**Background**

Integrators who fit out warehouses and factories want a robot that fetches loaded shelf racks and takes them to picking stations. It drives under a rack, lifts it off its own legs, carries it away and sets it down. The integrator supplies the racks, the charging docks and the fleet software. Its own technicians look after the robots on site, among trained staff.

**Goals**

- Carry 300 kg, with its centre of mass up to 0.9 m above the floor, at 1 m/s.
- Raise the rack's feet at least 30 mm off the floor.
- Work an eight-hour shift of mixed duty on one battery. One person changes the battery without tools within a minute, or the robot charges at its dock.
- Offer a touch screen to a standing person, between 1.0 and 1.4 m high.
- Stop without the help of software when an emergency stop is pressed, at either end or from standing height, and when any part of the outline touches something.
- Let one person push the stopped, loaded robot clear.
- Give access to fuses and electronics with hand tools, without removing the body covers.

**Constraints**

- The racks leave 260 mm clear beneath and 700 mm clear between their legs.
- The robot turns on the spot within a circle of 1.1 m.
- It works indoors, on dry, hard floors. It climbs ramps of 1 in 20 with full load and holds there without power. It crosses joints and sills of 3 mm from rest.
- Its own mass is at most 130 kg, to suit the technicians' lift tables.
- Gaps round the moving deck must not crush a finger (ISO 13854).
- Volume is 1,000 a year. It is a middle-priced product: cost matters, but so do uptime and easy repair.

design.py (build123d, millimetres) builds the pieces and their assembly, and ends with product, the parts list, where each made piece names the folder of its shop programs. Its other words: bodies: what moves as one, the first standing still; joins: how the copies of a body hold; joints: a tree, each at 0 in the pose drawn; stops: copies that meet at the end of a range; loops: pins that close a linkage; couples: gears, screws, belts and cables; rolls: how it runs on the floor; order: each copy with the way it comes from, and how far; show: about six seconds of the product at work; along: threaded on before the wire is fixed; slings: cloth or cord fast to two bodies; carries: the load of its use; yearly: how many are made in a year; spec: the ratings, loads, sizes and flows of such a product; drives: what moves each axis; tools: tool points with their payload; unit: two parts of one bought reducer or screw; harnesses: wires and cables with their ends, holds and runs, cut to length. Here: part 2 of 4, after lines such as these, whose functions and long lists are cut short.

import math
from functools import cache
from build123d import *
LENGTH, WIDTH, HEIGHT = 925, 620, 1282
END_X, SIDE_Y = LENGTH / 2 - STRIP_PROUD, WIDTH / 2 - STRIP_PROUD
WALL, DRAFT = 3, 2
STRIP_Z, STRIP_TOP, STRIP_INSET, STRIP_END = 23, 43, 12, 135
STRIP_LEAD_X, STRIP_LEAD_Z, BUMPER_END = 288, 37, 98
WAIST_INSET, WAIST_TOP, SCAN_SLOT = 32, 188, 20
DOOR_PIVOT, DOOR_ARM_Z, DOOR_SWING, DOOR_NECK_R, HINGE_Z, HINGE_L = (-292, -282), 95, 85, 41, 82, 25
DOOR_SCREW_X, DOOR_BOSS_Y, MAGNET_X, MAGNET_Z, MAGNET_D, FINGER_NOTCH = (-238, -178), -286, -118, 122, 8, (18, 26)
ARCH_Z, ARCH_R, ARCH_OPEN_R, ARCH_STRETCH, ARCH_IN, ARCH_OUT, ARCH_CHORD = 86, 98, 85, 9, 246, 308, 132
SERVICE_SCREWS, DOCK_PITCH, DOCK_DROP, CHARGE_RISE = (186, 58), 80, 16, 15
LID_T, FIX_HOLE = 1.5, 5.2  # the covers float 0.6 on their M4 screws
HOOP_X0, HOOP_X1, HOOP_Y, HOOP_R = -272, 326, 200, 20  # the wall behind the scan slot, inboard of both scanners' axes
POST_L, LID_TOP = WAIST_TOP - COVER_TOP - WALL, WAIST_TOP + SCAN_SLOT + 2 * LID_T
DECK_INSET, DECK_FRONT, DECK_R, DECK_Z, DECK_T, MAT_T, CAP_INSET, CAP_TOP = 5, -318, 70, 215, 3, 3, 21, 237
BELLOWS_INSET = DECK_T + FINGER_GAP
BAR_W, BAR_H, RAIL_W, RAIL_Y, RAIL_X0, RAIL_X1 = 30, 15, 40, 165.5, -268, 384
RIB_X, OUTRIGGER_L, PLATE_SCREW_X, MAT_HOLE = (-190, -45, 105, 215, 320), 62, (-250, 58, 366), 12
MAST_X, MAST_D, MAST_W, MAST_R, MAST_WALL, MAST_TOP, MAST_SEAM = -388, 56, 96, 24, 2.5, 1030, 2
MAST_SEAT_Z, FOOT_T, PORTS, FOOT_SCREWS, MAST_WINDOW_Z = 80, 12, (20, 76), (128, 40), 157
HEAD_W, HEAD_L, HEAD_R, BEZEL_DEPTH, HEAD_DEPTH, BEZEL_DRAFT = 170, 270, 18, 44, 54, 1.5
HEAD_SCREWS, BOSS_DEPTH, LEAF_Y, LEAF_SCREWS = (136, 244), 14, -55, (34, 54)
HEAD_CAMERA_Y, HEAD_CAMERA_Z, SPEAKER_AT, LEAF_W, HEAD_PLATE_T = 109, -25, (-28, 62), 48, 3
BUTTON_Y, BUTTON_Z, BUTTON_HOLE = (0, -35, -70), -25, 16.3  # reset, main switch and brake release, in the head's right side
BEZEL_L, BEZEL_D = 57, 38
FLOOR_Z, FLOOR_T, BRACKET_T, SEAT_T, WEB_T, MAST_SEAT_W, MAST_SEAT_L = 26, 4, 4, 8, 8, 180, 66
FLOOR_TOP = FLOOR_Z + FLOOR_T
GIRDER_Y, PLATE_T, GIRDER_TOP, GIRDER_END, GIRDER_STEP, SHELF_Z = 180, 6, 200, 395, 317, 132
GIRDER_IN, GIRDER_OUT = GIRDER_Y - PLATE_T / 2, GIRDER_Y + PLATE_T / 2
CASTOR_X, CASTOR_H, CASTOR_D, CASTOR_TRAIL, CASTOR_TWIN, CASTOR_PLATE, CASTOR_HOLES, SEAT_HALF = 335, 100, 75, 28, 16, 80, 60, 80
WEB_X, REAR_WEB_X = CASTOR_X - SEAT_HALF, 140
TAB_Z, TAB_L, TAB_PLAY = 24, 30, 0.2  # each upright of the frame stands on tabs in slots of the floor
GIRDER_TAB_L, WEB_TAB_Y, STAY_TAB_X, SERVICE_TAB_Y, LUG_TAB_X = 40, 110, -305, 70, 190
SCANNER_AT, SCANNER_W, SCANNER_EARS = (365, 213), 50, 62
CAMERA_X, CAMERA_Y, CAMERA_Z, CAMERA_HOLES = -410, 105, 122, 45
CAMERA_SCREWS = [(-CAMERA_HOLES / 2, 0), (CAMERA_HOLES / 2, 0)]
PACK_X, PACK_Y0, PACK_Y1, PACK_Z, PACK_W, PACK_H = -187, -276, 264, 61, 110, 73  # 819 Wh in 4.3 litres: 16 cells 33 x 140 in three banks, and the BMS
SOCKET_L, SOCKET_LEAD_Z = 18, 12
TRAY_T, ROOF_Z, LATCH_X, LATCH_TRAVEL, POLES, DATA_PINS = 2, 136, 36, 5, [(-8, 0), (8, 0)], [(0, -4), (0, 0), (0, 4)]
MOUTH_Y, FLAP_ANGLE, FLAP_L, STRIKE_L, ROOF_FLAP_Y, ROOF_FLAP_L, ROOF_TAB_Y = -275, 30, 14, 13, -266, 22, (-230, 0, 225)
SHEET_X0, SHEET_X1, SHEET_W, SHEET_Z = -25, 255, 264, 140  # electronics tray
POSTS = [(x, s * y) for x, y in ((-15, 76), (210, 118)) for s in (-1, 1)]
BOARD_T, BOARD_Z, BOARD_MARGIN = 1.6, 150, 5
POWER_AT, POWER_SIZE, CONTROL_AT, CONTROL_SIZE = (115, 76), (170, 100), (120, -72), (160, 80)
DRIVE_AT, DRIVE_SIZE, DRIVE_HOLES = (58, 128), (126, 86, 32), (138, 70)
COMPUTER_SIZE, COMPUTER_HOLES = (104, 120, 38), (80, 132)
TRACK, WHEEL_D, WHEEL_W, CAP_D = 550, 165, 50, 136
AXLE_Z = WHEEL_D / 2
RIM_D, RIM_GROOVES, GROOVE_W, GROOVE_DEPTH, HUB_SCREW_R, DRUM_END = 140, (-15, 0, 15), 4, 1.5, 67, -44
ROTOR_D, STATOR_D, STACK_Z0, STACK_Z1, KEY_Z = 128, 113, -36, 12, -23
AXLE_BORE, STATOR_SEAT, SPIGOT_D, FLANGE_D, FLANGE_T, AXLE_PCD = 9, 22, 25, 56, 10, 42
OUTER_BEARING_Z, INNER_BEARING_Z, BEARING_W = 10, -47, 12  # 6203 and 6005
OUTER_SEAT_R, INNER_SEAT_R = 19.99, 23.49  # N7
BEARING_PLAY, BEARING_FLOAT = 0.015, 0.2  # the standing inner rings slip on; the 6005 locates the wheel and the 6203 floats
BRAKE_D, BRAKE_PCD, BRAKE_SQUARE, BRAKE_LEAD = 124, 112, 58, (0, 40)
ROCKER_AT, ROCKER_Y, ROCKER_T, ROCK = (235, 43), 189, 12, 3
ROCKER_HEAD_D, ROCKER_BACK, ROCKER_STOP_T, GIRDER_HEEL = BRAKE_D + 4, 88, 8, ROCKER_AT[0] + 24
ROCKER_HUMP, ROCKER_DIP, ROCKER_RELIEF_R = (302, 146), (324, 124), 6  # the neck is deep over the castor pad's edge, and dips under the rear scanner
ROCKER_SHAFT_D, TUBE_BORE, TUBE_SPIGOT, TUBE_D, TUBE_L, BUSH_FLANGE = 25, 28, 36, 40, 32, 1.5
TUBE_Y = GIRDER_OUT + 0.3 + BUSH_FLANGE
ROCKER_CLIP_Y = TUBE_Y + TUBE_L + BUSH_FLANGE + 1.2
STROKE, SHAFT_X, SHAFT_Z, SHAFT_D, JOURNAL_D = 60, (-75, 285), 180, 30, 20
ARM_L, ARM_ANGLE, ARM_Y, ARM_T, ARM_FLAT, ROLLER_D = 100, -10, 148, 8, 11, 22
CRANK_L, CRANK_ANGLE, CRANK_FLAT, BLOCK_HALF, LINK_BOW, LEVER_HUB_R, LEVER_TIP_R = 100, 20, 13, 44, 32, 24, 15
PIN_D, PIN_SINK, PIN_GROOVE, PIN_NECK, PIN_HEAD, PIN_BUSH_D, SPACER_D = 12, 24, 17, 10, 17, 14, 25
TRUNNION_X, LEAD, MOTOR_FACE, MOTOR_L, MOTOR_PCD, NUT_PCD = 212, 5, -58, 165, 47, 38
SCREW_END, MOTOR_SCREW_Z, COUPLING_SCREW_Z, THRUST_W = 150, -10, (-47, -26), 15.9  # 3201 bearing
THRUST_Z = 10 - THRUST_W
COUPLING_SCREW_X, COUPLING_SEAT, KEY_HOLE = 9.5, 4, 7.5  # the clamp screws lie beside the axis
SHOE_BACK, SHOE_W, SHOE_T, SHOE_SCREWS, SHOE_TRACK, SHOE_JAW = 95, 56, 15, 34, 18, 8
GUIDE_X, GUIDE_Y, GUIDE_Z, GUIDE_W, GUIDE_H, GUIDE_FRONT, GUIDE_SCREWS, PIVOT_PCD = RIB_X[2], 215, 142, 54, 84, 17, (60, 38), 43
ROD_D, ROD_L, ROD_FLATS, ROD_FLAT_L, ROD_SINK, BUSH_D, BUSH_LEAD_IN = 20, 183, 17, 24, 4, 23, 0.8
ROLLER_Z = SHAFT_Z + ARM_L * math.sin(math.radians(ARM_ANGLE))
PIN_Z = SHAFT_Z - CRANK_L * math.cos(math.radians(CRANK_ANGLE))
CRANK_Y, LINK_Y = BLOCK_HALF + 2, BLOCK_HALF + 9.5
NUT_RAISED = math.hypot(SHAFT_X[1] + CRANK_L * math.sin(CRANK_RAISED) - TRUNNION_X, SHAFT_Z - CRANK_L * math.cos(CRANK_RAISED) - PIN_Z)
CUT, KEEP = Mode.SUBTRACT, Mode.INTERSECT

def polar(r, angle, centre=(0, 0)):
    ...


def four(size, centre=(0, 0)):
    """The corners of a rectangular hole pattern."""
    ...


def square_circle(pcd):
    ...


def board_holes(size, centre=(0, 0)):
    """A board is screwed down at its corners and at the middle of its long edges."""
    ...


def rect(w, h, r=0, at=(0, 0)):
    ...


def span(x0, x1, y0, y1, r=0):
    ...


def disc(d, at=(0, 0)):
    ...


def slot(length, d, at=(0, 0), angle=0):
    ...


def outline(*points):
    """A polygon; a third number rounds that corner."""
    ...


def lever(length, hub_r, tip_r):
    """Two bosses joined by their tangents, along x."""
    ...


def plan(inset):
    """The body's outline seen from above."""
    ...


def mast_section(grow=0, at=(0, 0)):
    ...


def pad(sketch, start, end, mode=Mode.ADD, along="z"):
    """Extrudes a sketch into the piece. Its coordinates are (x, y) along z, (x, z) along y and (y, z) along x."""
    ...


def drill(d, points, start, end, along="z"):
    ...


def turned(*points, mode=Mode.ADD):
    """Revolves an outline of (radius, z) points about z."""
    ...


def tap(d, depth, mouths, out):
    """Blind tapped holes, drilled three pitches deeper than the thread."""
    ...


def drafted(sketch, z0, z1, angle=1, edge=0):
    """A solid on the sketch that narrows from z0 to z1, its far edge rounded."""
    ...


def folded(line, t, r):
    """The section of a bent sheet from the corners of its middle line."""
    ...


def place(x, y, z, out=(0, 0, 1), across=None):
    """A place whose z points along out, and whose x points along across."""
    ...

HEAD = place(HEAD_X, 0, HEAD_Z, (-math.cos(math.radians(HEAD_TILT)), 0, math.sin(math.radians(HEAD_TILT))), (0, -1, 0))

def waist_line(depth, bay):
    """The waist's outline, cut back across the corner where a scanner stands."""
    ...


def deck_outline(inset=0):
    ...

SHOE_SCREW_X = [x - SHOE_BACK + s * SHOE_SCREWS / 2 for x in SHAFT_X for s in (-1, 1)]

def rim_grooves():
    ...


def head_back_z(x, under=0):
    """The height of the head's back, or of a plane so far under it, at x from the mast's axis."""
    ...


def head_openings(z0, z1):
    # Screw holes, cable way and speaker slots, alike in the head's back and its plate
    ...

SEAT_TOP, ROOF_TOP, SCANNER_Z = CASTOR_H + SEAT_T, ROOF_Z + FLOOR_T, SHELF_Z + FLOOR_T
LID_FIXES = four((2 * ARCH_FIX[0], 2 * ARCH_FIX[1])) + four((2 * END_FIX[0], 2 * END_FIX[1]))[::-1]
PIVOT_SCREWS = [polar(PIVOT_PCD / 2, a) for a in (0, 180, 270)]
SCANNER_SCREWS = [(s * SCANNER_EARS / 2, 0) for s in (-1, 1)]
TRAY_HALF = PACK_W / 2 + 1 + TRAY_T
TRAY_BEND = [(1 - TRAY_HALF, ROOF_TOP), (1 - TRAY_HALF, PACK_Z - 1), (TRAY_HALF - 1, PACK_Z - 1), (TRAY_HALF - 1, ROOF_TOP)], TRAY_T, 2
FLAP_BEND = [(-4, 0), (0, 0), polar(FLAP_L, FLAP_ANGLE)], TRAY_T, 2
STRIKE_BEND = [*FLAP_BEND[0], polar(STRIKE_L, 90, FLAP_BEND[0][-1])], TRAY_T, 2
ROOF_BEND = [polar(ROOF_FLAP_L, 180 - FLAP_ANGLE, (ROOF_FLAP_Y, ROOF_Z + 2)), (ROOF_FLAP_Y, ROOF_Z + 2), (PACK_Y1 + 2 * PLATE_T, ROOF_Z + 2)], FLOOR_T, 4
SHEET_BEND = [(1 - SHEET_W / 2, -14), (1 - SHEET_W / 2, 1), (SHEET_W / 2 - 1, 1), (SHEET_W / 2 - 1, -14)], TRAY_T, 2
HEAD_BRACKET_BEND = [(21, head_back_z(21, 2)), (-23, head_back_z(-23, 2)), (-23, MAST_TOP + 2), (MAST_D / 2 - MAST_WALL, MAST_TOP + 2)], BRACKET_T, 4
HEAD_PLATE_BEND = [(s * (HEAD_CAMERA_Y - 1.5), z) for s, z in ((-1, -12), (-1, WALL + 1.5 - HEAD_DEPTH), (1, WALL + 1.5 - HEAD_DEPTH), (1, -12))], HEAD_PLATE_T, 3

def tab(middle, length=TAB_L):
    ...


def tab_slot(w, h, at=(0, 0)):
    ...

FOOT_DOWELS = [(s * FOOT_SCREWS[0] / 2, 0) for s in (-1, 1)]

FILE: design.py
def make_trunnion_lug():
    """Spans from the rear cross web to the rocker shaft, which take the screw's pull to the girders."""
    shaft, web = ROCKER_AT[0] - TRUNNION_X, REAR_WEB_X + WEB_T - TRUNNION_X
    with BuildPart() as lug:
        pad(outline((web, FLOOR_TOP), (shaft + 22, FLOOR_TOP), (shaft + 22, 60, 8), (shaft, 70, 8), (17, PIN_Z + 17, 15), (-10, PIN_Z + 17, 17), (web, 52)), 0, PLATE_T)
        pad(tab(LUG_TAB_X - TRUNNION_X), 0, PLATE_T)
        pad(slot(2 * ROCKER_AT[1] + ROCKER_SHAFT_D + TAB_PLAY, ROCKER_SHAFT_D + TAB_PLAY, (shaft, 0), 90), 0, PLATE_T, CUT)
        drill(PIN_BUSH_D, [(0, PIN_Z)], 0, PLATE_T)
    return lug.part


LATCH_Z = PACK_Z + PACK_H / 2
TRAY_END = MOUTH_Y + 1.5
# The flaps that flare the tunnel's mouth: the tray's leg, the bend, its place, and the flap's two edges along that place's z. The last ends in the door magnet's strike.
FLAPS = [(0, FLAP_BEND, place(1 - TRAY_HALF, MOUTH_Y, 0, (0, 0, -1), (0, -1, 0)), 4 - DOOR_ARM_Z, -PACK_Z - 6),
         (1, FLAP_BEND, place(0, MOUTH_Y, PACK_Z - 1, (1, 0, 0), (0, -1, 0)), 8 - TRAY_HALF, TRAY_HALF - 8),
         *[(2, bend, place(TRAY_HALF - 1, MOUTH_Y, 0, (0, 0, 1), (0, -1, 0)), z - 10, z + 10) for bend, z in ((FLAP_BEND, PACK_Z + 16), (STRIKE_BEND, MAGNET_Z))]]


def make_battery_tray():
    ends = [TRAY_END, *[y + s * TAB_L / 2 for y in ROOF_TAB_Y for s in (-1, 1)], PACK_Y1 + PLATE_T + 3]
    with BuildPart() as tray:
        pad(folded(*TRAY_BEND), ends[0], ends[-1], along="y")
        for y0, y1 in zip(ends[::2], ends[1::2]):
            pad(span(-PACK_W, PACK_W, y0, y1), ROOF_Z, ROOF_TOP, CUT)
        for _, bend, at, z0, z1 in FLAPS:
            add(at * pad(folded(*bend), z0, z1, Mode.PRIVATE))
        pad(span(PACK_Y0 + 10.8, PACK_Y0 + 22, LATCH_Z - 8, LATCH_Z + 8), 0, TRAY_HALF, CUT, "x")
    return tray.part


def make_battery_roof():
    """Its x runs across the robot. Two ears stop the tunnel against the left girder."""
    with BuildPart() as roof:
        pad(folded(*ROOF_BEND), -TRAY_HALF, TRAY_HALF, along="y")
        pad(span(-GIRDER_OUT - 16, -GIRDER_OUT, -TRAY_HALF - 6, TRAY_HALF + 6), ROOF_Z, ROOF_TOP)
        for notch in [tab_slot(TAB_L, 2 * TRAY_T, (x, s * TRAY_HALF)) for x in ROOF_TAB_Y for s in (-1, 1)] + [tab_slot(PLATE_T, TAB_L, (PACK_Y1 + PLATE_T / 2, 0))]:
            pad(notch, ROOF_Z, ROOF_TOP, CUT)
        drill(4, four(COMPUTER_HOLES[::-1]), ROOF_Z, ROOF_TOP)
    return roof.part


def make_battery_end_plate():
    with BuildPart() as plate:
        pad(span(TRAY_T - TRAY_HALF, TRAY_HALF - TRAY_T, PACK_Z, ROOF_Z, 3), 0, PLATE_T)
        pad(span(-TAB_L / 2, TAB_L / 2, ROOF_Z, ROOF_TOP), 0, PLATE_T)
        pad(rect(32, 16, 2, (0, LATCH_Z)), 0, PLATE_T, CUT)
        drill(4, [(0, LATCH_Z + s * 19) for s in (-1, 1)], 0, PLATE_T)
    return plate.part


def make_bumper_rail():
    with BuildPart() as rail:
        pad(plan(STRIP_INSET), 0, 20)
        pad(plan(STRIP_INSET + 3), 0, 20, CUT)
        pad(span(BUMPER_END, LENGTH, -WIDTH, WIDTH), 0, 20, KEEP)
        drill(9, [(STRIP_LEAD_X, STRIP_LEAD_Z - FLOOR_TOP)], -WIDTH, 0, "y")
    return rail.part


def hoop(inset=0):
    return span(HOOP_X0 + inset, HOOP_X1 - inset, inset - HOOP_Y, HOOP_Y - inset, HOOP_R - inset)


def lid_openings():
    pad(hoop(-TAB_PLAY / 2), 0, LID_T, CUT)
    drill(ROD_D + 4, [(GUIDE_X, s * GUIDE_Y) for s in (-1, 1)], 0, LID_T)


def make_lid():
    """The floor of the scan slot. Lid, wall and roof are one weldment, open in the middle."""
    with BuildPart() as lid:
        pad(waist_line(-1, bay=True), 0, LID_T)
        pad(Rot(0, 0, 180) * waist_line(-1, bay=True), 0, LID_T, KEEP)
        pad(rect(2 * MAST_D + 3, MAST_W + 3, MAST_R, (MAST_X - MAST_D / 2, 0)), 0, LID_T, CUT)  # open to the nose: the lid comes off past the mast
        lid_openings()
        drill(FIX_HOLE, LID_FIXES, 0, LID_T)
    return lid.part


def make_lid_wall():
    with BuildPart() as wall:
        pad(hoop(), WAIST_TOP - 2, LID_TOP)
        pad(hoop(WALL), 0, LID_TOP, CUT)
        pad(rect(20, 1, at=(HOOP_X0, 0)), 0, LID_TOP, CUT)  # root gap of the butt weld that closes the hoop
    return wall.part


def make_lid_roof():
    with BuildPart() as roof:
        pad(deck_outline(BELLOWS_INSET), 0, LID_T)
        lid_openings()
        drill(10, LID_FIXES[:6], 0, LID_T)  # the driver's way to the lid's screws
    return roof.part


BOARD_SCREWS = board_holes(POWER_SIZE, POWER_AT) + board_holes(CONTROL_SIZE, CONTROL_AT)


def make_electronics_tray():
    """Its x runs across the robot, its y toward the nose."""
    with BuildPart() as tray:
        pad(folded(*SHEET_BEND), -SHEET_X1, -SHEET_X0, along="y")
        pad(rect(40, 100, 8, (0, -SHEET_X0)), 0, TRAY_T, CUT)  # for the lift motor's leads; the motor swings up to 8 under the tray
        pad(rect(120, 20, 4, (0, -SHEET_X1)), 0, TRAY_T, CUT)  # for the cranks
        drill(5.5, [(y, -x) for x, y in POSTS], 0, TRAY_T)
        drill(4.2, [(y, -x) for x, y in BOARD_SCREWS], 0, TRAY_T)
    return tray.part


def bare_board(size):
    with BuildPart() as board:
        pad(rect(*size, 3), 0, BOARD_T)
        drill(3.2, board_holes(size), 0, BOARD_T)
    return board.part


def make_power_board():
    return bare_board(POWER_SIZE)


def make_control_board():
    return bare_board(CONTROL_SIZE)


def make_service_panel():
    with BuildPart() as panel:
        pad(rect(200, 78, 4), 0, 5)
        drill(4.5, four(SERVICE_SCREWS), 0, 5)
        drill(6.3, [(s * DOCK_PITCH / 2, -DOCK_DROP) for s in (-1, 1)], 0, 5)
        drill(BUTTON_HOLE, [(0, CHARGE_RISE)], 0, 5)
    return panel.part


DOCK_PROFILE = [(0, -22), (2.3, -22), (3, -21.3), (3, -4), (2.3, -4), (2.3, -1), (3, -1), (3, 0), (12, 0), (12, 10), (11, 11), (0, 11)]


def make_dock_contact():
    with BuildPart() as contact:
        turned(*DOCK_PROFILE)
    return contact.part


DOOR_CLIP_Z = HINGE_Z + HINGE_L + 0.4
DOOR_POST_PROFILE = [(0, FLOOR_TOP), (4.7, FLOOR_TOP), (5, FLOOR_TOP + 0.3), (5, HINGE_Z), (3.98, HINGE_Z), (3.98, DOOR_CLIP_Z + 2.3), (3.5, DOOR_CLIP_Z + 2.8), (0, DOOR_CLIP_Z + 2.8)]


def make_door_post():
    with BuildPart() as post:
        turned(*DOOR_POST_PROFILE)
        add(Pos(0, 0, DOOR_CLIP_Z) * make_ring(10, 6, 0.75), mode=CUT)  # DIN 6799 clip
        tap(6, 11, [(0, 0, FLOOR_TOP)], (0, 0, -1))
    return post.part


def foot_outline():
    return rect(150, MAST_D + 2, 8)


def make_mast_foot():
    """Its x runs across the robot."""
    with BuildPart() as foot:
        pad(foot_outline(), 0, FOOT_T)
        drill(9, four(FOOT_SCREWS), 0, FOOT_T)
        drill(6.05, FOOT_DOWELS, 0, FOOT_T)
        drill(6.6, four(PORTS[::-1]), 0, FOOT_T)
        drill(11, four(PORTS[::-1]), 0, 6.5)
    return foot.part


def make_head_bracket():
    with BuildPart() as bracket:
        pad(mast_section(-MAST_WALL), MAST_TOP, MAST_TOP + BRACKET_T)  # centres the neck
        pad(span(-MAST_D, -16, -MAST_W, MAST_W), MAST_TOP, MAST_TOP + BRACKET_T, CUT)
        pad(folded(*HEAD_BRACKET_BEND), -LEAF_W / 2, LEAF_W / 2, along="y")
        drill(6.6, four(PORTS), MAST_TOP, MAST_TOP + BRACKET_T)
        pad(span(-10, 30, -14, 14, 6), MAST_TOP, MAST_TOP + BRACKET_T, CUT)
        leaf = Pos(-MAST_X, 0, 0) * HEAD * Pos(0, LEAF_Y, -HEAD_DEPTH)
        extrude([leaf * f for f in (slot(52, 20, (0, 3), 90), *[disc(4, p) for p in four(LEAF_SCREWS)])], amount=BRACKET_T + 1, both=True, mode=CUT)
    return bracket.part


def make_head_gusset():
    with BuildPart() as gusset:
        pad(outline((-14, MAST_TOP + BRACKET_T), (20, MAST_TOP + BRACKET_T), (20, head_back_z(20, 1.5), 1), (-14, head_back_z(-14, 1.5))), 0, BRACKET_T)
    return gusset.part


def make_head_plate():
    """Its x runs up the screen."""
    with BuildPart() as openings:
        pad(rect(HEAD_W, HEAD_L), -HEAD_DEPTH, 0)
        head_openings(-HEAD_DEPTH, 0)
    with BuildPart() as plate:
        pad(folded(*HEAD_PLATE_BEND), -50, 50, along="y")
        add(openings.part, rotation=(0, 0, -90), mode=KEEP)
        drill(3.4, [(s * CAMERA_HOLES / 2, HEAD_CAMERA_Z) for s in (-1, 1)], -HEAD_L, HEAD_L, "x")
        pad(rect(20, 14, 3, (0, HEAD_CAMERA_Z)), -HEAD_L, HEAD_L, CUT, "x")
    return plate.part


# ---------------------------------------------------------------- Drive modules

HUB_SCREWS = [polar(HUB_SCREW_R, a) for a in range(0, 360, 60)]
AXLE_SCREWS = [polar(AXLE_PCD / 2, a) for a in range(0, 360, 60)]
BRAKE_SCREWS = [polar(BRAKE_PCD / 2, a) for a in (90, 210, 330)]
BRAKE_RELEASE = [(-42, 0), (42, 0)]  # the brake maker's jacking holes, which free the disc for centring on the bench
ROCKER_FACE, HUB_BACK, STATOR_Z = ROCKER_Y + ROCKER_T - TRACK / 2, DRUM_END - 5, INNER_BEARING_Z + BEARING_W
AXLE_END, SQUARE_END = ROCKER_FACE - ROCKER_T, HUB_BACK - 11.5
HUB_PROFILE = [(2.5, 28), (21, 28), (22, 25), (70, 25), (70, DRUM_END), (64.4, DRUM_END), (64, DRUM_END + 0.4), (64, 13), (62.2, 13), (62.1, 20.5, 2),
               (25.3, 20.5, 2), (25, 10), (20.5, 10), (OUTER_SEAT_R, 10.5), (OUTER_SEAT_R, 22), (16, 22), (15.9, 23), (2.5, 23)]
HUB_COVER_PROFILE = [(15.5, HUB_BACK - 2), (26, HUB_BACK - 2), (26, HUB_BACK), (70, HUB_BACK), (70, DRUM_END), (63.98, DRUM_END), (63.98, DRUM_END + 2.5), (63.5, DRUM_END + 3),
                     (60, DRUM_END + 3), (59.8, DRUM_END - 1, 1), (28.8, DRUM_END - 1, 2), (28.5, STATOR_Z), (24, STATOR_Z), (INNER_SEAT_R, STATOR_Z - 0.5),
                     (INNER_SEAT_R, INNER_BEARING_Z), (20, INNER_BEARING_Z), (19.9, INNER_BEARING_Z - 1), (15.5, INNER_BEARING_Z - 1)]
SPIGOT_R, STATOR_R = (SPIGOT_D - 0.04) / 2, (STATOR_SEAT + 0.04) / 2  # s6 in the stator
INNER_JOURNAL_R, OUTER_JOURNAL_R, AXLE_SHOULDER = (25 - BEARING_PLAY) / 2, (17 - BEARING_PLAY) / 2, OUTER_BEARING_Z - BEARING_FLOAT  # g7 in the 6005 and the 6203
AXLE_PROFILE = [(0, AXLE_END), (12, AXLE_END), (SPIGOT_R, AXLE_END + 0.5), (SPIGOT_R, ROCKER_FACE), (FLANGE_D / 2, ROCKER_FACE), (FLANGE_D / 2, ROCKER_FACE + FLANGE_T),
                (17, ROCKER_FACE + FLANGE_T), (15, ROCKER_FACE + FLANGE_T + 2), (15, INNER_BEARING_Z), (INNER_JOURNAL_R, INNER_BEARING_Z), (INNER_JOURNAL_R, STATOR_Z - 0.5),
                (12, STATOR_Z), (STATOR_R, STATOR_Z), (STATOR_R, -11), (STATOR_R - 0.2, -10), (STATOR_R - 0.2, AXLE_SHOULDER), (OUTER_JOURNAL_R, AXLE_SHOULDER),
                (OUTER_JOURNAL_R, 21), (8, 21.5), (0, 21.5)]
LEAD_SLOT = (16, 7, -1)  # length, width and place of the leads' way into the axle's bore, outboard of the stator's hub


def make_hub():
    with BuildPart() as hub:
        turned(*HUB_PROFILE)
        add(rim_grooves(), mode=CUT)
        tap(3, 7, [(x, y, DRUM_END) for x, y in HUB_SCREWS], (0, 0, -1))
    return hub.part


def brake_square(grow=0):
    return rect(BRAKE_SQUARE + 2 * grow, BRAKE_SQUARE + 2 * grow, 10 + grow)


def square_boss():
    """The hollow square on which the brake's disc floats."""
    with BuildPart() as boss:
        add(drafted(brake_square(), HUB_BACK, SQUARE_END))
        add(drafted(brake_square(-4.5), SQUARE_END, HUB_BACK - 2, 3), mode=CUT)
    return boss.part


def make_hub_cover():
    with BuildPart() as cover:
        turned(*HUB_COVER_PROFILE)
        add(square_boss())
        drill(2 * HUB_COVER_PROFILE[0][0], [(0, 0)], SQUARE_END, HUB_BACK)
        drill(3.4, HUB_SCREWS, HUB_BACK, DRUM_END)
    return cover.part


def make_axle():
    length, width, z = LEAD_SLOT
    with BuildPart() as axle:
        turned(*AXLE_PROFILE)
        turned((0, AXLE_END), (AXLE_BORE / 2 + 1, AXLE_END), (AXLE_BORE / 2, AXLE_END + 1), (AXLE_BORE / 2, 3), (0, 3 + 0.3 * AXLE_BORE), mode=CUT)
        drill(6, AXLE_SCREWS, ROCKER_FACE, ROCKER_FACE + FLANGE_T)
        pad(slot(length, width, (0, z), 90), 0, STATOR_SEAT, CUT, "y")
        pad(slot(14, 6, (0, KEY_Z), 90), -STATOR_SEAT, 3.5 - STATOR_SEAT / 2, CUT, "y")  # DIN 6885 key 6 x 6
    return axle.part


def make_key():
    with BuildPart() as key:
        pad(slot(14, 6, (0, KEY_Z), 90), -2.5 - STATOR_SEAT / 2, 3.5 - STATOR_SEAT / 2, along="y")
    return key.part


def stator_teeth(sketch):
    return [Rot(0, 0, k * 360 / 27) * sketch for k in range(27)]


def make_stator():
    r, bore = STATOR_D / 2, STATOR_SEAT / 2
    tooth = outline((36, -2.5), (r - 3, -2.5), (r - 3, -5.2), (r - 0.3, -5.2), (r - 0.3, 5.2), (r - 3, 5.2), (r - 3, 2.5), (36, 2.5))
    with BuildPart() as stator:
        turned((bore, STATOR_Z), (15.5, STATOR_Z), (18, -32), (18, -27), (22, -27), (22, -32), (30, -32), (30, STACK_Z0), (38, STACK_Z0), (38, STACK_Z1), (30, STACK_Z1),
               (30, -20), (18, -20), (18, -11), (bore, -11))
        extrude(stator_teeth(Pos(0, 0, STACK_Z0) * tooth), amount=STACK_Z1 - STACK_Z0, dir=(0, 0, 1))
        pad(span(-3.02, 3.02, -bore - 2.8, 0), STATOR_Z, 0, CUT)
    return stator.part


def make_winding():
    with BuildPart() as winding:
        extrude(stator_teeth(Pos(0, 0, STACK_Z0 - 4) * outline((39, -4.2), (53, -5.8), (53, 5.8), (39, 4.2))), amount=STACK_Z1 - STACK_Z0 + 8, dir=(0, 0, 1))
        add(Pos(0, 0, STACK_Z0 - 3) * make_ring(81, 77, 2))
        extrude(stator_teeth(Pos(0, 0, STACK_Z0) * span(38, 54, -2.5, 2.5)), amount=STACK_Z1 - STACK_Z0, dir=(0, 0, 1), mode=CUT)
    return winding.part


def make_magnet_ring():
    with BuildPart() as rotor:
        pad(disc(ROTOR_D - 0.06), STACK_Z0 - 1, STACK_Z1 + 1)
        drill(STATOR_D + 7, [(0, 0)], STACK_Z0 - 1, STACK_Z1 + 1)
        extrude([Rot(0, 0, a) * Pos(0, 0, STACK_Z0) * span(STATOR_D / 2 + 0.5, STATOR_D / 2 + 4, -5, 5) for a in range(0, 360, 12)], amount=STACK_Z1 - STACK_Z0)
    return rotor.part


def make_brake():
    """Magnet body with its armature, three spacers and the pressure plate."""
    with BuildPart() as brake:
        add([Pos(0, 0, ROCKER_FACE) * make_ring(BRAKE_D, 62, 13), Pos(0, 0, ROCKER_FACE + 19) * make_ring(BRAKE_D, 80, 3)])
        extrude([Pos(0, 0, ROCKER_FACE) * disc(9, at) for at in BRAKE_SCREWS], amount=20)
        drill(5, BRAKE_SCREWS, ROCKER_FACE, ROCKER_FACE + 11)
        drill(5.5, BRAKE_RELEASE, ROCKER_FACE, ROCKER_FACE + 10)
    return brake.part


def make_brake_disc():
    with BuildPart() as rotor:
        pad(disc(BRAKE_PCD - 12), ROCKER_FACE + 13.1, ROCKER_FACE + 18.9)
        pad(brake_square(), ROCKER_FACE, HUB_BACK, CUT)
    return rotor.part


def make_rocker():
    """Drawn flat: its y is the height above the floor."""
    seat, tip = CASTOR_X - CASTOR_PLATE / 2 - 0.5, CASTOR_X + 37
    with BuildPart() as rocker:
        pad(outline((0, 42), (ROCKER_AT[0] + 15, 42), (seat, CASTOR_H), (seat, SEAT_TOP), (tip, SEAT_TOP), (tip, SEAT_TOP + 8, 4),
                    (*ROCKER_DIP, 10), (*ROCKER_HUMP, 12), (190, ROCKER_BACK, 40), (72, ROCKER_BACK, 20), (0, 140)), 0, ROCKER_T)
        extrude([disc(ROCKER_HEAD_D, (0, AXLE_Z)), disc(TUBE_D + 10, ROCKER_AT), rect(TAB_L, 2 * SEAT_T - 2, at=(CASTOR_X, SEAT_TOP))], amount=ROCKER_T)
        pad(disc(2 * ROCKER_RELIEF_R, (seat + ROCKER_RELIEF_R, SEAT_TOP)), 0, ROCKER_T, CUT)  # the castor pad's two 5 mm fillet welds begin behind this relief
        drill(TUBE_SPIGOT + TAB_PLAY, [ROCKER_AT], 0, ROCKER_T)
        for d, points in ((SPIGOT_D, [(0, 0)]), (6.6, AXLE_SCREWS), (5.5, BRAKE_SCREWS + BRAKE_RELEASE), (14, [BRAKE_LEAD])):
            drill(d, [(x, AXLE_Z + y) for x, y in points], 0, ROCKER_T)
    return rocker.part


TUBE_STEP = ROCKER_Y + ROCKER_T - TUBE_Y
TUBE_PROFILE = [(TUBE_SPIGOT / 2 - 0.5, 0), (TUBE_SPIGOT / 2, 0.5), (TUBE_SPIGOT / 2, TUBE_STEP), (TUBE_D / 2, TUBE_STEP), (TUBE_D / 2, TUBE_L),
                (TUBE_BORE / 2 + 1, TUBE_L), (TUBE_BORE / 2, TUBE_L - 1), (TUBE_BORE / 2, 1), (TUBE_BORE / 2 + 1, 0)]
ROCKER_SHAFT_HALF, ROCKER_JOURNAL_R, CLIP_GROOVE = ROCKER_CLIP_Y + 3, (ROCKER_SHAFT_D - 0.04) / 2, (23.9, 1.3)  # f7 in the bushes; DIN 471 groove
ROCKER_SHAFT_END = [(ROCKER_SHAFT_D / 2, GIRDER_OUT - 1), (ROCKER_JOURNAL_R, GIRDER_OUT), (ROCKER_JOURNAL_R, ROCKER_SHAFT_HALF - 0.8), (ROCKER_JOURNAL_R - 0.8, ROCKER_SHAFT_HALF),
                    (0, ROCKER_SHAFT_HALF)]


def make_rocker_tube():
    with BuildPart() as tube:
        turned(*TUBE_PROFILE)
    return tube.part


def make_castor_pad():
    with BuildPart() as plate:
        pad(rect(CASTOR_PLATE, CASTOR_PLATE, 10), 0, SEAT_T)
        pad(tab_slot(TAB_L, ROCKER_T, (0, ROCKER_Y + ROCKER_T / 2 - GIRDER_Y)), 0, SEAT_T, CUT)
        drill(8, four((CASTOR_HOLES, CASTOR_HOLES)), 0, SEAT_T)
    return plate.part


def make_rocker_shaft():
    """It runs through both girders and is welded at their inner faces, clear of the bushes; a dowel through the floor centres it."""
    root, width = CLIP_GROOVE
    with BuildPart() as shaft:
        turned(*[(r, -z) for r, z in ROCKER_SHAFT_END[::-1]], *ROCKER_SHAFT_END)
        add([Pos(0, 0, z) * make_ring(TUBE_D, root, width) for z in (ROCKER_CLIP_Y, -ROCKER_CLIP_Y - width)], mode=CUT)
        drill(6, [(0, 0)], -TUBE_D, TUBE_D, "y")
    return shaft.part


# ---------------------------------------------------------------- Lift

SHAFT_HALF = GIRDER_OUT + 10
SHAFT_END = [(SHAFT_D / 2, GIRDER_IN - 1), (SHAFT_D / 2 - 0.5, GIRDER_IN - 0.5), (JOURNAL_D / 2 - 0.05, GIRDER_IN - 0.5), (JOURNAL_D / 2 - 0.05, SHAFT_HALF - 1),
             (JOURNAL_D / 2 - 1, SHAFT_HALF), (0, SHAFT_HALF)]
HOUSING_PROFILE = [(11.5, -PLATE_T), (15.5, -PLATE_T), (16, 0.5 - PLATE_T), (16, 0), (27, 0), (27, 9), (12, 9), (11.5, 8.5)]
BELL_PROFILE = [(18.5, MOTOR_FACE), (28.5, MOTOR_FACE), (28.5, -15), (15.97, -15), (15.97, THRUST_Z - 0.5), (15.5, THRUST_Z), (13, THRUST_Z), (13, -19), (18, -19), (18, MOTOR_FACE + 0.5)]

def make_lever_shaft():
    """Two stepped flats at each end clock the crank and the arm, and their shoulders place them."""
    with BuildPart() as shaft:
        turned(*[(r, -z) for r, z in SHAFT_END[::-1]], *SHAFT_END)
        for s in (-1, 1):
            for flat, shoulder in ((CRANK_FLAT, CRANK_Y), (ARM_FLAT, ARM_Y)):
                pad(span(-SHAFT_D, SHAFT_D, flat, SHAFT_D), s * shoulder, s * SHAFT_HALF, CUT)
    return shaft.part


def d_hole(flat, angle):
    """The shaft's section, as a lever that stands at this angle sees it."""
    with BuildSketch() as hole:
        Circle((SHAFT_D + TAB_PLAY) / 2)
        add(Rot(0, 0, -angle) * span(-SHAFT_D, SHAFT_D, flat + TAB_PLAY / 2, SHAFT_D), mode=CUT)
    return hole.face()


def make_lift_arm():
    with BuildPart() as arm:
        pad(lever(ARM_L, LEVER_HUB_R, LEVER_TIP_R), 0, ARM_T)
        pad(d_hole(ARM_FLAT, 180 - ARM_ANGLE), 0, ARM_T, CUT)
        drill(10, [(ARM_L, 0)], 0, ARM_T)
    return arm.part


def make_crank():
    with BuildPart() as crank:
        pad(lever(CRANK_L, LEVER_HUB_R, LEVER_TIP_R), 0, PLATE_T)
        pad(d_hole(CRANK_FLAT, CRANK_ANGLE - 90), 0, PLATE_T, CUT)
        drill(PIN_BUSH_D, [(CRANK_L, 0)], 0, PLATE_T)
    return crank.part


def make_drag_link():
    """Bowed up, to pass over the actuator's trunnion."""
    length = SHAFT_X[1] - SHAFT_X[0]
    with BuildPart() as link:
        pad(folded([(0, 0), (LINK_BOW, LINK_BOW), (length - LINK_BOW, LINK_BOW), (length, 0)], 26, 12), 0, PLATE_T)
        for x in (0, length):
            pad(disc(30, (x, 0)), 0, PLATE_T)
            drill(PIN_BUSH_D, [(x, 0)], 0, PLATE_T)
    return link.part


LINK_PIN_L, TRUNNION_PIN_L, SET_SCREW_X = LINK_Y + PLATE_T + 0.5 - BLOCK_HALF, CRANK_Y + PLATE_T + 1 - BLOCK_HALF, BLOCK_HALF - PIN_GROOVE
SET_SCREW_TOP = PIN_NECK / 2 + 8


def pin_profile(length):
    r = (PIN_D - 0.03) / 2  # f7
    return [(0, -PIN_SINK), (r - 1, -PIN_SINK), (r, 1 - PIN_SINK), (r, length), (PIN_HEAD / 2, length), (PIN_HEAD / 2, length + 3), (0, length + 3)]


def headed_pin(length):
    """It bottoms two diameters deep in its block, whose face is z = 0; a set screw in its groove keeps it there."""
    with BuildPart() as pin:
        turned(*pin_profile(length))
        add(Pos(0, 0, -PIN_GROOVE - 2.6) * make_ring(PIN_HEAD, PIN_NECK, 5.2), mode=CUT)
    return pin.part


def make_link_pin():
    return headed_pin(LINK_PIN_L)


def make_trunnion_pin():
    return headed_pin(TRUNNION_PIN_L)


def bar_profile(d, length):
    return [(0, 0), (d / 2 - 0.8, 0), (d / 2, 0.8), (d / 2, length - 0.8), (d / 2 - 0.8, length), (0, length)]


def make_link_spacer():
    with BuildPart() as spacer:
        turned(*bar_profile(SPACER_D, 2 * BLOCK_HALF))
        for z in (0, 2 * BLOCK_HALF - PIN_SINK):
            drill(PIN_D, [(0, 0)], z, z + PIN_SINK)
        drill(5, [(0, BLOCK_HALF + s * SET_SCREW_X) for s in (-1, 1)], 0, SPACER_D, "y")
    return spacer.part


def make_guide_rod():
    """Two flats key its top into the outrigger, and take a 17 spanner through the scan slot."""
    with BuildPart() as rod:
        turned(*bar_profile(ROD_D, ROD_L))
        tap(8, 19, [(0, 0, ROD_L)], (0, 0, 1))
        for s in (-1, 1):
            pad(span(s * ROD_FLATS / 2, s * ROD_D, -ROD_D, ROD_D), ROD_L - ROD_FLAT_L, ROD_L, CUT)
    return rod.part


def make_pivot_housing():
    with BuildPart() as housing:
        turned(*HOUSING_PROFILE)
        drill(5.5, PIVOT_SCREWS, 0, 9)
    return housing.part


def make_motor_bell():
    with BuildPart() as bell:
        turned(*BELL_PROFILE)
        drill(4.5, square_circle(MOTOR_PCD), MOTOR_FACE, -15)
        drill(KEY_HOLE, [(COUPLING_SCREW_X, z) for z in COUPLING_SCREW_Z], 0, 30, "y")  # in line with the coupling's screws
    return bell.part


def trunnion_holes():
    for s in (-1, 1):
        drill(PIN_D, [(0, 0)], s * BLOCK_HALF, s * (BLOCK_HALF - PIN_SINK), "x")
        drill(5, [(s * SET_SCREW_X, 0)], 0, SET_SCREW_TOP, "y")
        drill(6, [(s * SET_SCREW_X, 0)], SET_SCREW_TOP, BLOCK_HALF, "y")


def make_bearing_block():
    """The actuator's pieces have z along the screw and x along the trunnions."""
    with BuildPart() as block:
        pad(rect(2 * BLOCK_HALF, 56, 5), -15, 15)
        turned((0, -15), (16.5, -15), (16, -14.5), (16, 10), (13, 10), (13, 15), (0, 15), mode=CUT)
        drill(4.5, square_circle(MOTOR_PCD), -15, 15)
        drill(7.5, square_circle(MOTOR_PCD), MOTOR_SCREW_Z, 15)
        trunnion_holes()
    return block.part


def make_nut_block():
    """Its nose meets the bearing block at the top of the stroke."""
    nose = 15 - NUT_RAISED
    with BuildPart() as block:
        pad(rect(2 * BLOCK_HALF, 44, 5), nose, 20)
        turned((0, nose), (14.02, nose), (14.02, 19.5), (14.5, 20), (0, 20), mode=CUT)
        tap(5, 12, [(x, y, 20) for x, y in square_circle(NUT_PCD)], (0, 0, 1))
        trunnion_holes()
    return block.part


SHOE_TOP = DECK_Z - ROLLER_Z


def shoe_outline(top):
    return outline((-SHOE_JAW, -22, 3), (SHOE_W / 2, -22, 12), (SHOE_W / 2, top), (-SHOE_W / 2, top), (-SHOE_W / 2, 0), (-SHOE_JAW, 0))


def shoe_track(stock=0):
    """Open to the nose: the lift frame is set down on the rollers and pushed forward on to them."""
    return slot(SHOE_W + ROLLER_D, ROLLER_D + 0.1 - 2 * stock, (SHOE_TRACK - stock - (SHOE_W + ROLLER_D) / 2, 0))


def make_lift_shoe():
    with BuildPart() as shoe:
        pad(shoe_outline(SHOE_TOP), 0, SHOE_T)
        pad(shoe_track(), 0, SHOE_T, CUT)
        tap(8, 18, [(s * SHOE_SCREWS / 2, SHOE_TOP, SHOE_T / 2) for s in (-1, 1)], (0, 1, 0))
    return shoe.part


GUIDE_BACK = GUIDE_Y - GIRDER_OUT


def guide_outline():
    return rect(GUIDE_H, GUIDE_W, 2)


def make_guide_block():
    """Its x is the rod's axis, with a bush at each end; its z points away from the girder."""
    with BuildPart() as block:
        pad(guide_outline(), -GUIDE_BACK, GUIDE_FRONT)
        drill(BUSH_D, [(0, 0)], -GUIDE_H, GUIDE_H, "x")
        chamfer([e for e in block.edges().filter_by(GeomType.CIRCLE) if abs(2 * e.radius - BUSH_D) < 0.01], BUSH_LEAD_IN)
        drill(6.6, four(GUIDE_SCREWS), -GUIDE_BACK, GUIDE_FRONT)
    return block.part


def deck_bar(x0, x1):
    with BuildPart() as bar:
        pad(span(x0, x1, -BAR_W / 2, BAR_W / 2), 0, BAR_H)
    return bar.part


def make_deck_rail():
    with BuildPart() as rail:
        pad(span(RAIL_X0, RAIL_X1, -RAIL_W / 2, RAIL_W / 2), 0, BAR_H)
        with Locations([(x, 0, BAR_H) for x in SHOE_SCREW_X]):
            CounterSinkHole(4.5, 9, counter_sink_angle=90)
        drill(5, [(x, 0) for x in PLATE_SCREW_X], 0, BAR_H)
    return rail.part


def make_deck_rib():
    return deck_bar(RAIL_W / 2 - RAIL_Y, RAIL_Y - RAIL_W / 2)


def make_outrigger():
    return deck_bar(RAIL_Y + RAIL_W / 2, RAIL_Y + RAIL_W / 2 + OUTRIGGER_L)


def rod_pocket():
    return rect(ROD_D + 6, ROD_FLATS + 0.1, 5.5, (GUIDE_Y, 0))


def make_guide_outrigger():
    """Its pocket holds the guide rod fore and aft and against turning. Across the robot the rod floats 1 each way, to find its bushes."""
    with BuildPart() as bar:
        add(make_outrigger())
        with Locations((GUIDE_Y, 0, BAR_H)):
            CounterBoreHole(5, 8.5, 5)
        pad(rod_pocket(), 0, ROD_SINK, CUT)
    return bar.part


# ---------------------------------------------------------------- Bought parts


@cache
def make_ring(outside, bore, length):
    with BuildPart() as ring:
        pad(disc(outside), 0, length)
        if bore:
            drill(bore, [(0, 0)], 0, length)
    return ring.part


# Sockets of the bought units: the mouth's width, height and depth by its standard, and each unit's sockets with their places
MOUTHS = {"RJ45": (11.9, 6.9, 13), "USB-A": (12.5, 5.1, 12), "USB-C": (8.4, 2.6, 6.5), "XT60": (15.7, 8.4, 8), "Micro-Fit 2x1": (7, 4, 6), "Mini-Fit 2x5": (22.4, 9.8, 9),
          "JST XH 2": (7.5, 5.9, 5), "JST XH 3": (10, 5.9, 5), "JST XH 4": (12.5, 5.9, 5), "JST XH 5": (15, 5.9, 5), "JST PH 2": (6, 4.7, 4.5)}
COMPUTER_PORTS = {name: (kind, place(s * COMPUTER_SIZE[0] / 2, y, 14, (s, 0, 0), (0, 1, 0))) for name, kind, s, y in (
    ("front scanner", "RJ45", -1, -45), ("left camera", "USB-A", -1, -22), ("screen", "USB-C", -1, 0), ("right camera", "USB-A", -1, 22),
    ("battery", "JST XH 3", -1, 45), ("can", "JST XH 3", 1, -28), ("rear scanner", "RJ45", 1, 0), ("supply", "Micro-Fit 2x1", 1, 28))}
DRIVE_PORTS = {**{name: (kind, place(x, 35, DRIVE_SIZE[2], (0, 0, 1), (1, 0, 0))) for name, kind, x in (("supply", "XT60", 35), ("release", "JST XH 2", 15))},
               **{name: (kind, place(-DRIVE_SIZE[0] / 2, y, 18, (-1, 0, 0), (0, 1, 0))) for name, kind, y in (("right", "Mini-Fit 2x5", -14), ("right brake", "Micro-Fit 2x1", -36))},
               **{name: (kind, place(x, -DRIVE_SIZE[1] / 2, 16, (0, -1, 0), (1, 0, 0)))
                  for name, kind, x in (("left", "Mini-Fit 2x5", -40), ("left brake", "Micro-Fit 2x1", -12), ("can", "JST XH 5", 40))}}
SCREEN_PORTS = {"speaker": ("JST PH 2", place(-45, 64, -14, (-1, 0, 0), (0, 1, 0))),
                **{name: (kind, place(x, 40, -14, (0, -1, 0), (1, 0, 0))) for name, kind, x in (("head camera", "USB-A", -28), ("computer", "USB-C", 0), ("positioning camera", "USB-A", 28))}}
CAMERA_PORT = "USB-C", place(0, 0, 0, (0, 0, -1), (1, 0, 0))
STOP_PORT = "JST XH 4", place(0, 0, -22, (0, 0, -1), (1, 0, 0))
BUTTON_PORT, SWITCH_PORT = [(kind, place(0, 0, -26, (0, 0, -1), (1, 0, 0))) for kind in ("JST XH 2", "JST XH 3")]
STRIP_PORT = "JST PH 2", place(STRIP_LEAD_X, STRIP_INSET - SIDE_Y, STRIP_LEAD_Z, (0, 1, 0), (1, 0, 0))
SCANNER_LEAD = place(0, -SCANNER_W / 2, 14, (0, -1, 0), (1, 0, 0))
FIELD_LEAD = Rot(0, 0, -90) * SCANNER_LEAD


def cut_sockets(*sockets):
    for kind, at in sockets:
        width, height, depth = MOUTHS[kind]
        extrude(at * rect(width, height, 0.8), amount=-depth, mode=CUT)
        if kind == "XT60":
            extrude([at * disc(3.5, (x, 0)) for x in (-3.6, 3.6)], amount=-depth)


def hexagon(across_flats):
    return outline(*[polar(across_flats / math.sqrt(3), a) for a in range(0, 360, 60)])


@cache
def make_screw(standard, d, length):
    """Button (ISO7380), cap (ISO4762), countersunk (ISO10642) or thread-forming (TAPPING) screw."""
    r, tip = d / 2, [(0, -length), (0.38 * d, -length), (d / 2, 0.12 * d - length)]
    if standard == "ISO7380":
        rim, top = {3: 5.7, 4: 7.6, 5: 9.5, 6: 10.5, 8: 14}[d] / 2, 0.55 * d
        head = [(r, 0), (rim, 0), (rim, 0.15 * top), (0.85 * rim, 0.5 * top), (0.45 * rim, top)]
    elif standard == "ISO4762":
        rim, top = {3: 5.5, 4: 7, 5: 8.5, 6: 10, 8: 13}[d] / 2, d
        head = [(r, 0), (rim, 0), (rim, 0.9 * top), (0.9 * rim, top)]
    elif standard == "ISO10642":
        top, head = 0, [(r, -0.62 * d), (1.12 * d, 0)]
    else:
        top, tip = 0.83 * d, [(0, -length), (0.1 * d, -length), (r, 0.8 * d - length)]
        head = [(r, 0), (0.95 * d, 0), (0.95 * d, 0.48 * d), (0.62 * d, top)]
    with BuildPart() as screw:
        turned(*tip, *head, (0, top))
        pad(hexagon(0.62 * d), top - 0.4 * d, top, CUT)
    return screw.part


@cache
def make_nut(d, across_flats, height):
    with BuildPart() as nut:
        pad(hexagon(across_flats), 0, height)
        drill(d, [(0, 0)], 0, height)
    return nut.part


@cache
def make_standoff(d, length, stud):
    with BuildPart() as standoff:
        pad(hexagon(d + 3), 0, length)
        pad(disc(d), -stud, 0) if stud else drill(d, [(0, 0)], 0, 12)
        drill(d, [(0, 0)], length - 12, length)
    return standoff.part


def make_set_screw():
    with BuildPart() as screw:
        turned((0, -8), (1.9, -8), (2.5, -7.4), (2.5, 0), (0, 0))
        pad(hexagon(2.5), -3.1, 0, CUT)
    return screw.part


def make_circlip(groove, t):
    r = groove / 2
    with BuildPart() as clip:
        pad(disc(groove + 6, (0, 0.6)), 0, t)
        pad(span(-6, 6, -r - 5, 1.5 - r, 2), 0, t)
        drill(groove, [(0, 0)], 0, t)
        drill(2, [(-3.5, -r - 2.5), (3.5, -r - 2.5)], 0, t)
        pad(span(-1, 1, -groove, 0), 0, t, CUT)
    return clip.part


def make_e_clip():
    with BuildPart() as clip:
        add(make_ring(12, 6, 0.7))
        pad(span(0, 7, -2.6, 2.6), 0, 0.7, CUT)
    return clip.part


def make_flanged_bush(bore, outside, flange, length):
    """Wrapped composite bush, sold oversize for an H7 housing. Its flange seats on z = 0, and its body goes down into the bore."""
    wall, lead = (outside - bore) / 2, 0.6
    with BuildPart() as bush:
        turned((bore / 2, wall, 0.9 * wall), (flange / 2, wall), (flange / 2, 0), (outside / 2, 0), (outside / 2, wall - length + lead),
               (outside / 2 - lead * math.tan(math.radians(20)), wall - length), (bore / 2, wall - length))
        pad(rect(0.1 + 0.008 * outside, flange, at=(0, -flange / 2)), -length, length, CUT)
    return bush.part


def make_track_roller():
    # The outer ring runs on needles; it is drawn as one with its stud
    with BuildPart() as roller:
        turned((0, -23), (5, -23), (5, 0), (8.75, 0), (8.75, 0.6), (ROLLER_D / 2, 0.6, 0.3), (ROLLER_D / 2, 12.6, 0.3), (8.75, 12.6), (8.75, 13.2), (0, 13.2))
        pad(hexagon(5), 10, 14, CUT)
    return roller.part


def make_ball_screw():
    # The ball groove is drawn plain
    with BuildPart() as screw:
        turned((0, -35), (5, -35), (5, -16), (6, -16), (6, 10), (8, 10), (8, SCREW_END - 1), (7, SCREW_END), (0, SCREW_END))
    return screw.part


def make_ball_nut():
    with BuildPart() as nut:
        pad(disc(48), 20, 30)
        pad(rect(50, 40), 20, 30, KEEP)
        pad(disc(28), -20, 20)
        drill(16.1, [(0, 0)], -20, 30)
        drill(5.5, [*square_circle(NUT_PCD), (-NUT_PCD / 2, 0), (NUT_PCD / 2, 0)], 20, 30)  # DIN 69051 form B
    return nut.part


def make_coupling():
    with BuildPart() as coupling:
        turned((6, -52), (14, -52), (14, -20), (5, -20), (5, -36), (6, -36))
        for z, cross_slit in zip(COUPLING_SCREW_Z, (-42, -32)):
            pad(span(0, 15, -0.5, 0.5), z - 6, z + 6, CUT)
            pad(span(0, 15, -15, 15), cross_slit, cross_slit + 1, CUT)
            for d, start in ((4, -15), (4.3, 0), (KEY_HOLE, COUPLING_SEAT)):
                drill(d, [(COUPLING_SCREW_X, z)], start, 15, "y")
    return coupling.part


def make_lift_motor():
    tail = MOTOR_FACE - MOTOR_L
    with BuildPart() as motor:
        turned((0, tail), (26, tail, 2), (26, tail + 45), (28.5, tail + 45), (28.5, tail + 108), (27, tail + 108), (27, MOTOR_FACE - 12), (28.5, MOTOR_FACE - 12),
               (28.5, MOTOR_FACE), (17.98, MOTOR_FACE), (17.98, MOTOR_FACE + 3), (6.05, MOTOR_FACE + 3), (6.05, MOTOR_FACE - 20), (0, MOTOR_FACE - 20))
        drill(4, square_circle(MOTOR_PCD), MOTOR_FACE - 10, MOTOR_FACE)
    return motor.part


def make_castor_plate():
    with BuildPart() as plate:
        pad(rect(CASTOR_PLATE, CASTOR_PLATE, 10), -4, 0)
        drill(9, four((CASTOR_HOLES, CASTOR_HOLES)), -4, 0)
        turned((0, -4), (30, -4), (30, -9), (7, -9), (7, -17.2), (11, -17.2), (9, -20), (0, -20))
    return plate.part


CASTOR_AXLE = (CASTOR_TRAIL, CASTOR_D / 2 - CASTOR_H)


def make_castor_fork():
    """A stem between two wheels, which roll round each other as it swivels."""
    x, z = CASTOR_AXLE
    with BuildPart() as fork:
        turned((7.05, -9.1), (30, -9.1), (30, -17), (24, -23), (0, -23), (0, -20.2), (11.2, -20.2), (11.2, -17), (7.05, -17))
        pad(outline((-21, -22), (21, -22), (x + 15, z - 12, 10), (x - 11, z - 12, 10)), 10.2 - CASTOR_TWIN, CASTOR_TWIN - 10.2, along="y")
        pad(disc(12, CASTOR_AXLE), -CASTOR_TWIN - 10, CASTOR_TWIN + 10, along="y")
        for s in (-1, 1):
            pad(disc(18, CASTOR_AXLE), s * (CASTOR_TWIN + 7.2), s * (CASTOR_TWIN + 10), along="y")
    return fork.part


def make_castor_wheel():
    r = CASTOR_D / 2
    with BuildPart() as wheel:
        turned((6.05, -10), (11, -10), (11, -7), (27, -7), (27, -9), (r, -9, 6), (r, 10, 6), (27, 10), (27, 7), (6.05, 7))
    return wheel.part


def make_scanner():
    with BuildPart() as scanner:
        pad(rect(SCANNER_W, SCANNER_W, 10), 0, 40)
        pad(slot(SCANNER_EARS + 11, 14), 0, 4)
        turned((0, 40), (23.5, 40), (23.5, 53), (22.5, 53), (21.5, 69), (23, 69), (23, 72, 2.5), (0, 72))  # its window stands in the scan slot
        drill(4.5, SCANNER_SCREWS, 0, 4)
    return scanner.part


def camera(width, lenses):
    with BuildPart() as body:
        pad(rect(width, 24, 8), 0, 21)
        drill(3, CAMERA_SCREWS, 0, 7)
        for x, d in lenses:
            drill(d, [(x, 0)], 20, 21)
        cut_sockets(CAMERA_PORT)
    return body.part


def make_stereo_camera():
    return camera(90, [(-28, 10), (0, 7), (28, 10)])


def make_positioning_camera():
    return camera(56, [(0, 12)])


def make_stop_body():
    with BuildPart() as body:
        turned((0, -22), (10.5, -22), (10.5, -9), (11, -9), (11, 0), (14, 0), (14, 4, 1), (7.05, 4), (7.05, -4), (0, -4))
        cut_sockets(STOP_PORT)
    return body.part


def make_stop_head():
    with BuildPart() as head:
        turned((0, 0), (7, 0), (7, 9), (15, 9, 1), (15, 20, 6), (0, 20))
    return head.part


def make_button_body(socket):
    with BuildPart() as body:
        turned((0, -26), (7.5, -26), (7.5, -12), (8, -12), (8, 0), (9.5, 0), (9, 2), (6.05, 2), (6.05, -6), (0, -6))
        cut_sockets(socket)
    return body.part


def make_charge_socket():
    with BuildPart() as socket:
        turned((0, -16), (8, -16), (8, 0), (9.5, 0), (9.5, 2), (8, 2), (8, 7), (6.3, 7), (6.3, -3), (0, -3))
        for s in (-1, 1):
            pad(disc(2.5, (3 * s, 0)), -3, 4)
    return socket.part


def socket_nose(play):
    """Two bevelled corners let the pack in one way up only."""
    x, y = 15 + play, 7 + play
    return outline((-x, -y, 2), (x, -y, 2), (x, y - 5), (x - 5, y), (5 - x, y), (-x, y - 5))


def make_battery():
    with BuildPart() as pack:
        pad(rect(PACK_W, PACK_H, 5, (0, LATCH_Z)), PACK_Y0, PACK_Y1, along="y")
        chamfer(pack.edges().group_by(Axis.Y)[-1], 4)
        pad(Pos(0, LATCH_Z) * socket_nose(0.4), PACK_Y1 - 12, PACK_Y1, CUT, "y")
        for d, points in ((4.04, POLES), (1.54, DATA_PINS)):
            drill(d, [(x, LATCH_Z + z) for x, z in points], PACK_Y1 - 21, PACK_Y1, "y")
        pad(rect(52, 24, 6, (-22, LATCH_Z)), PACK_Y0, PACK_Y0 + 22, CUT, "y")  # grip
        pad(rect(52, 44, 6, (-22, LATCH_Z)), PACK_Y0 + 5, PACK_Y0 + 22, CUT, "y")
        pad(span(LATCH_X - 15 - LATCH_TRAVEL, LATCH_X + 15, LATCH_Z - 11.1, LATCH_Z + 11.1), PACK_Y0, PACK_Y0 + 20.1, CUT, "y")
        pad(span(PACK_Y0 + 11.9, PACK_Y0 + 19.1, LATCH_Z - 6.1, LATCH_Z + 6.1), LATCH_X - 29, PACK_W, CUT, "x")
        drill(3, [(LATCH_X + x, LATCH_Z + 24) for x in range(-12, 13, 8)], PACK_Y0, PACK_Y0 + 1, "y")  # charge lamps
    return pack.part


def make_battery_latch():
    tip = PACK_W / 2 + LATCH_TRAVEL - 0.5
    with BuildPart() as latch:
        pad(rect(30, 22, at=(LATCH_X, LATCH_Z)), PACK_Y0, PACK_Y0 + 20, along="y")
        pad(outline((LATCH_X - 23, PACK_Y0 + 12), (tip, PACK_Y0 + 12), (tip, PACK_Y0 + 13), (PACK_W / 2, PACK_Y0 + 19), (LATCH_X - 23, PACK_Y0 + 19)), LATCH_Z - 6, LATCH_Z + 6)
        pad(rect(22, 17, 3, (LATCH_X, LATCH_Z)), PACK_Y0, PACK_Y0 + 12, CUT, "y")
    return latch.part


def make_battery_socket():
    with BuildPart() as socket:
        pad(socket_nose(0), -15, 0)
        add(drafted(socket_nose(0), -15, -17, 35))
        pad(rect(40, 48, 4), 0, 5)
        pad(rect(38, 24, 3), 5, SOCKET_L)
        drill(FIX_HOLE, [(0, -19), (0, 19)], 0, 5)
        drill(4, POLES, -17, SOCKET_LEAD_Z)
        drill(1.5, DATA_PINS, -17, SOCKET_LEAD_Z)
    return socket.part


def make_computer():
    length, width, height = COMPUTER_SIZE
    with BuildPart() as computer:
        pad(rect(length, width, 3), 0, height)
        pad(rect(length - 8, COMPUTER_HOLES[1] + 12, 3), 0, 2)
        drill(4.5, four(COMPUTER_HOLES), 0, 2)
        extrude([Pos(0, y, height) * rect(length, 5) for y in range(-48, 49, 8)], amount=-9, mode=CUT)
        cut_sockets(*COMPUTER_PORTS.values())
    return computer.part


def make_servo_drive():
    length, width, height = DRIVE_SIZE
    with BuildPart() as drive:
        pad(rect(length, width, 2), 0, height)
        pad(rect(DRIVE_HOLES[0] + 10, width, 3), 0, 4)
        drill(4.5, four(DRIVE_HOLES), 0, 4)
        extrude([Pos(x, 0, height) * slot(60, 3, angle=90) for x in range(-40, 10, 8)], amount=-1, mode=CUT)
        cut_sockets(*DRIVE_PORTS.values())
    return drive.part


def make_grommet():
    with BuildPart() as grommet:
        turned((11, -2, 1), (17, -2, 1), (17, 0), (14, 0), (14, PLATE_T), (17, PLATE_T), (17, PLATE_T + 2, 1), (11, PLATE_T + 2, 1))
    return grommet.part


def make_mast_plug():
    """It closes the hole through which the mast's stop button is plugged in."""
    r = BEZEL_D / 2
    with BuildPart() as plug:
        turned((0, 0.5), (r - 2, 0.5), (r - 2, -MAST_WALL - 1.5), (r, -MAST_WALL - 1.5), (r + 1, -MAST_WALL), (r, -MAST_WALL), (r, 0), (r + 3.5, 0), (r + 3.5, 2.5, 2), (0, 2.5))
    return plug.part


def make_tie_mount():
    """The bundle lies along x; the tie passes under the bridge."""
    with BuildPart() as mount:
        pad(rect(16, 16, 2), 0, 1.2)
        pad(rect(9, 6), 1.2, 4.5)
        pad(rect(5, 6), 1.2, 3, CUT)
    return mount.part


# ---------------------------------------------------------------- Places

UP, DOWN, AFT, FORE, LEFT, RIGHT = (0, 0, 1), (0, 0, -1), (1, 0, 0), (-1, 0, 0), (0, -1, 0), (0, 1, 0)
FLIP = Rot(180, 0, 0)


def upright(x, y, z=0):
    """A flat piece stood up along the robot, its thickness running from y to the left."""
    return Pos(x, y, z) * Rot(90, 0, 0)


def pair(x, y, z):
    """A left and a right place, each with z pointing outward and y up."""
    return [place(x, -y, z, LEFT, AFT), place(x, y, z, RIGHT, FORE)]


def plates(x, y, z, t, angle=0):
    """A left and a right flat piece whose inner faces lie y from the middle."""
    return [upright(x, side, z) * Rot(0, 0, angle) for side in (-y, y + t)]


def spots(points, z=0, on=(Pos(0, 0, 0),), turn=Rot(0, 0, 0)):
    return [base * Pos(x, y, z) * turn for base in on for x, y in points]


def raised(places, z):
    return [at * Pos(0, 0, z) for at in places]


def copies(piece, places):
    return [at * piece for at in places]


def point(at, x=0, y=0, z=0):
    return [round(v, 3) for v in (at * Pos(x, y, z)).position]


def way(at, x=0, y=0, z=0):
    return [round(v, 5) for v in (at * Pos(x, y, z)).position - at.position]


WHEELS = pair(0, TRACK / 2, AXLE_Z)
ARCHES = pair(0, ARCH_IN, 0)
ROCKERS = pair(ROCKER_AT[0], 0, ROCKER_AT[1])
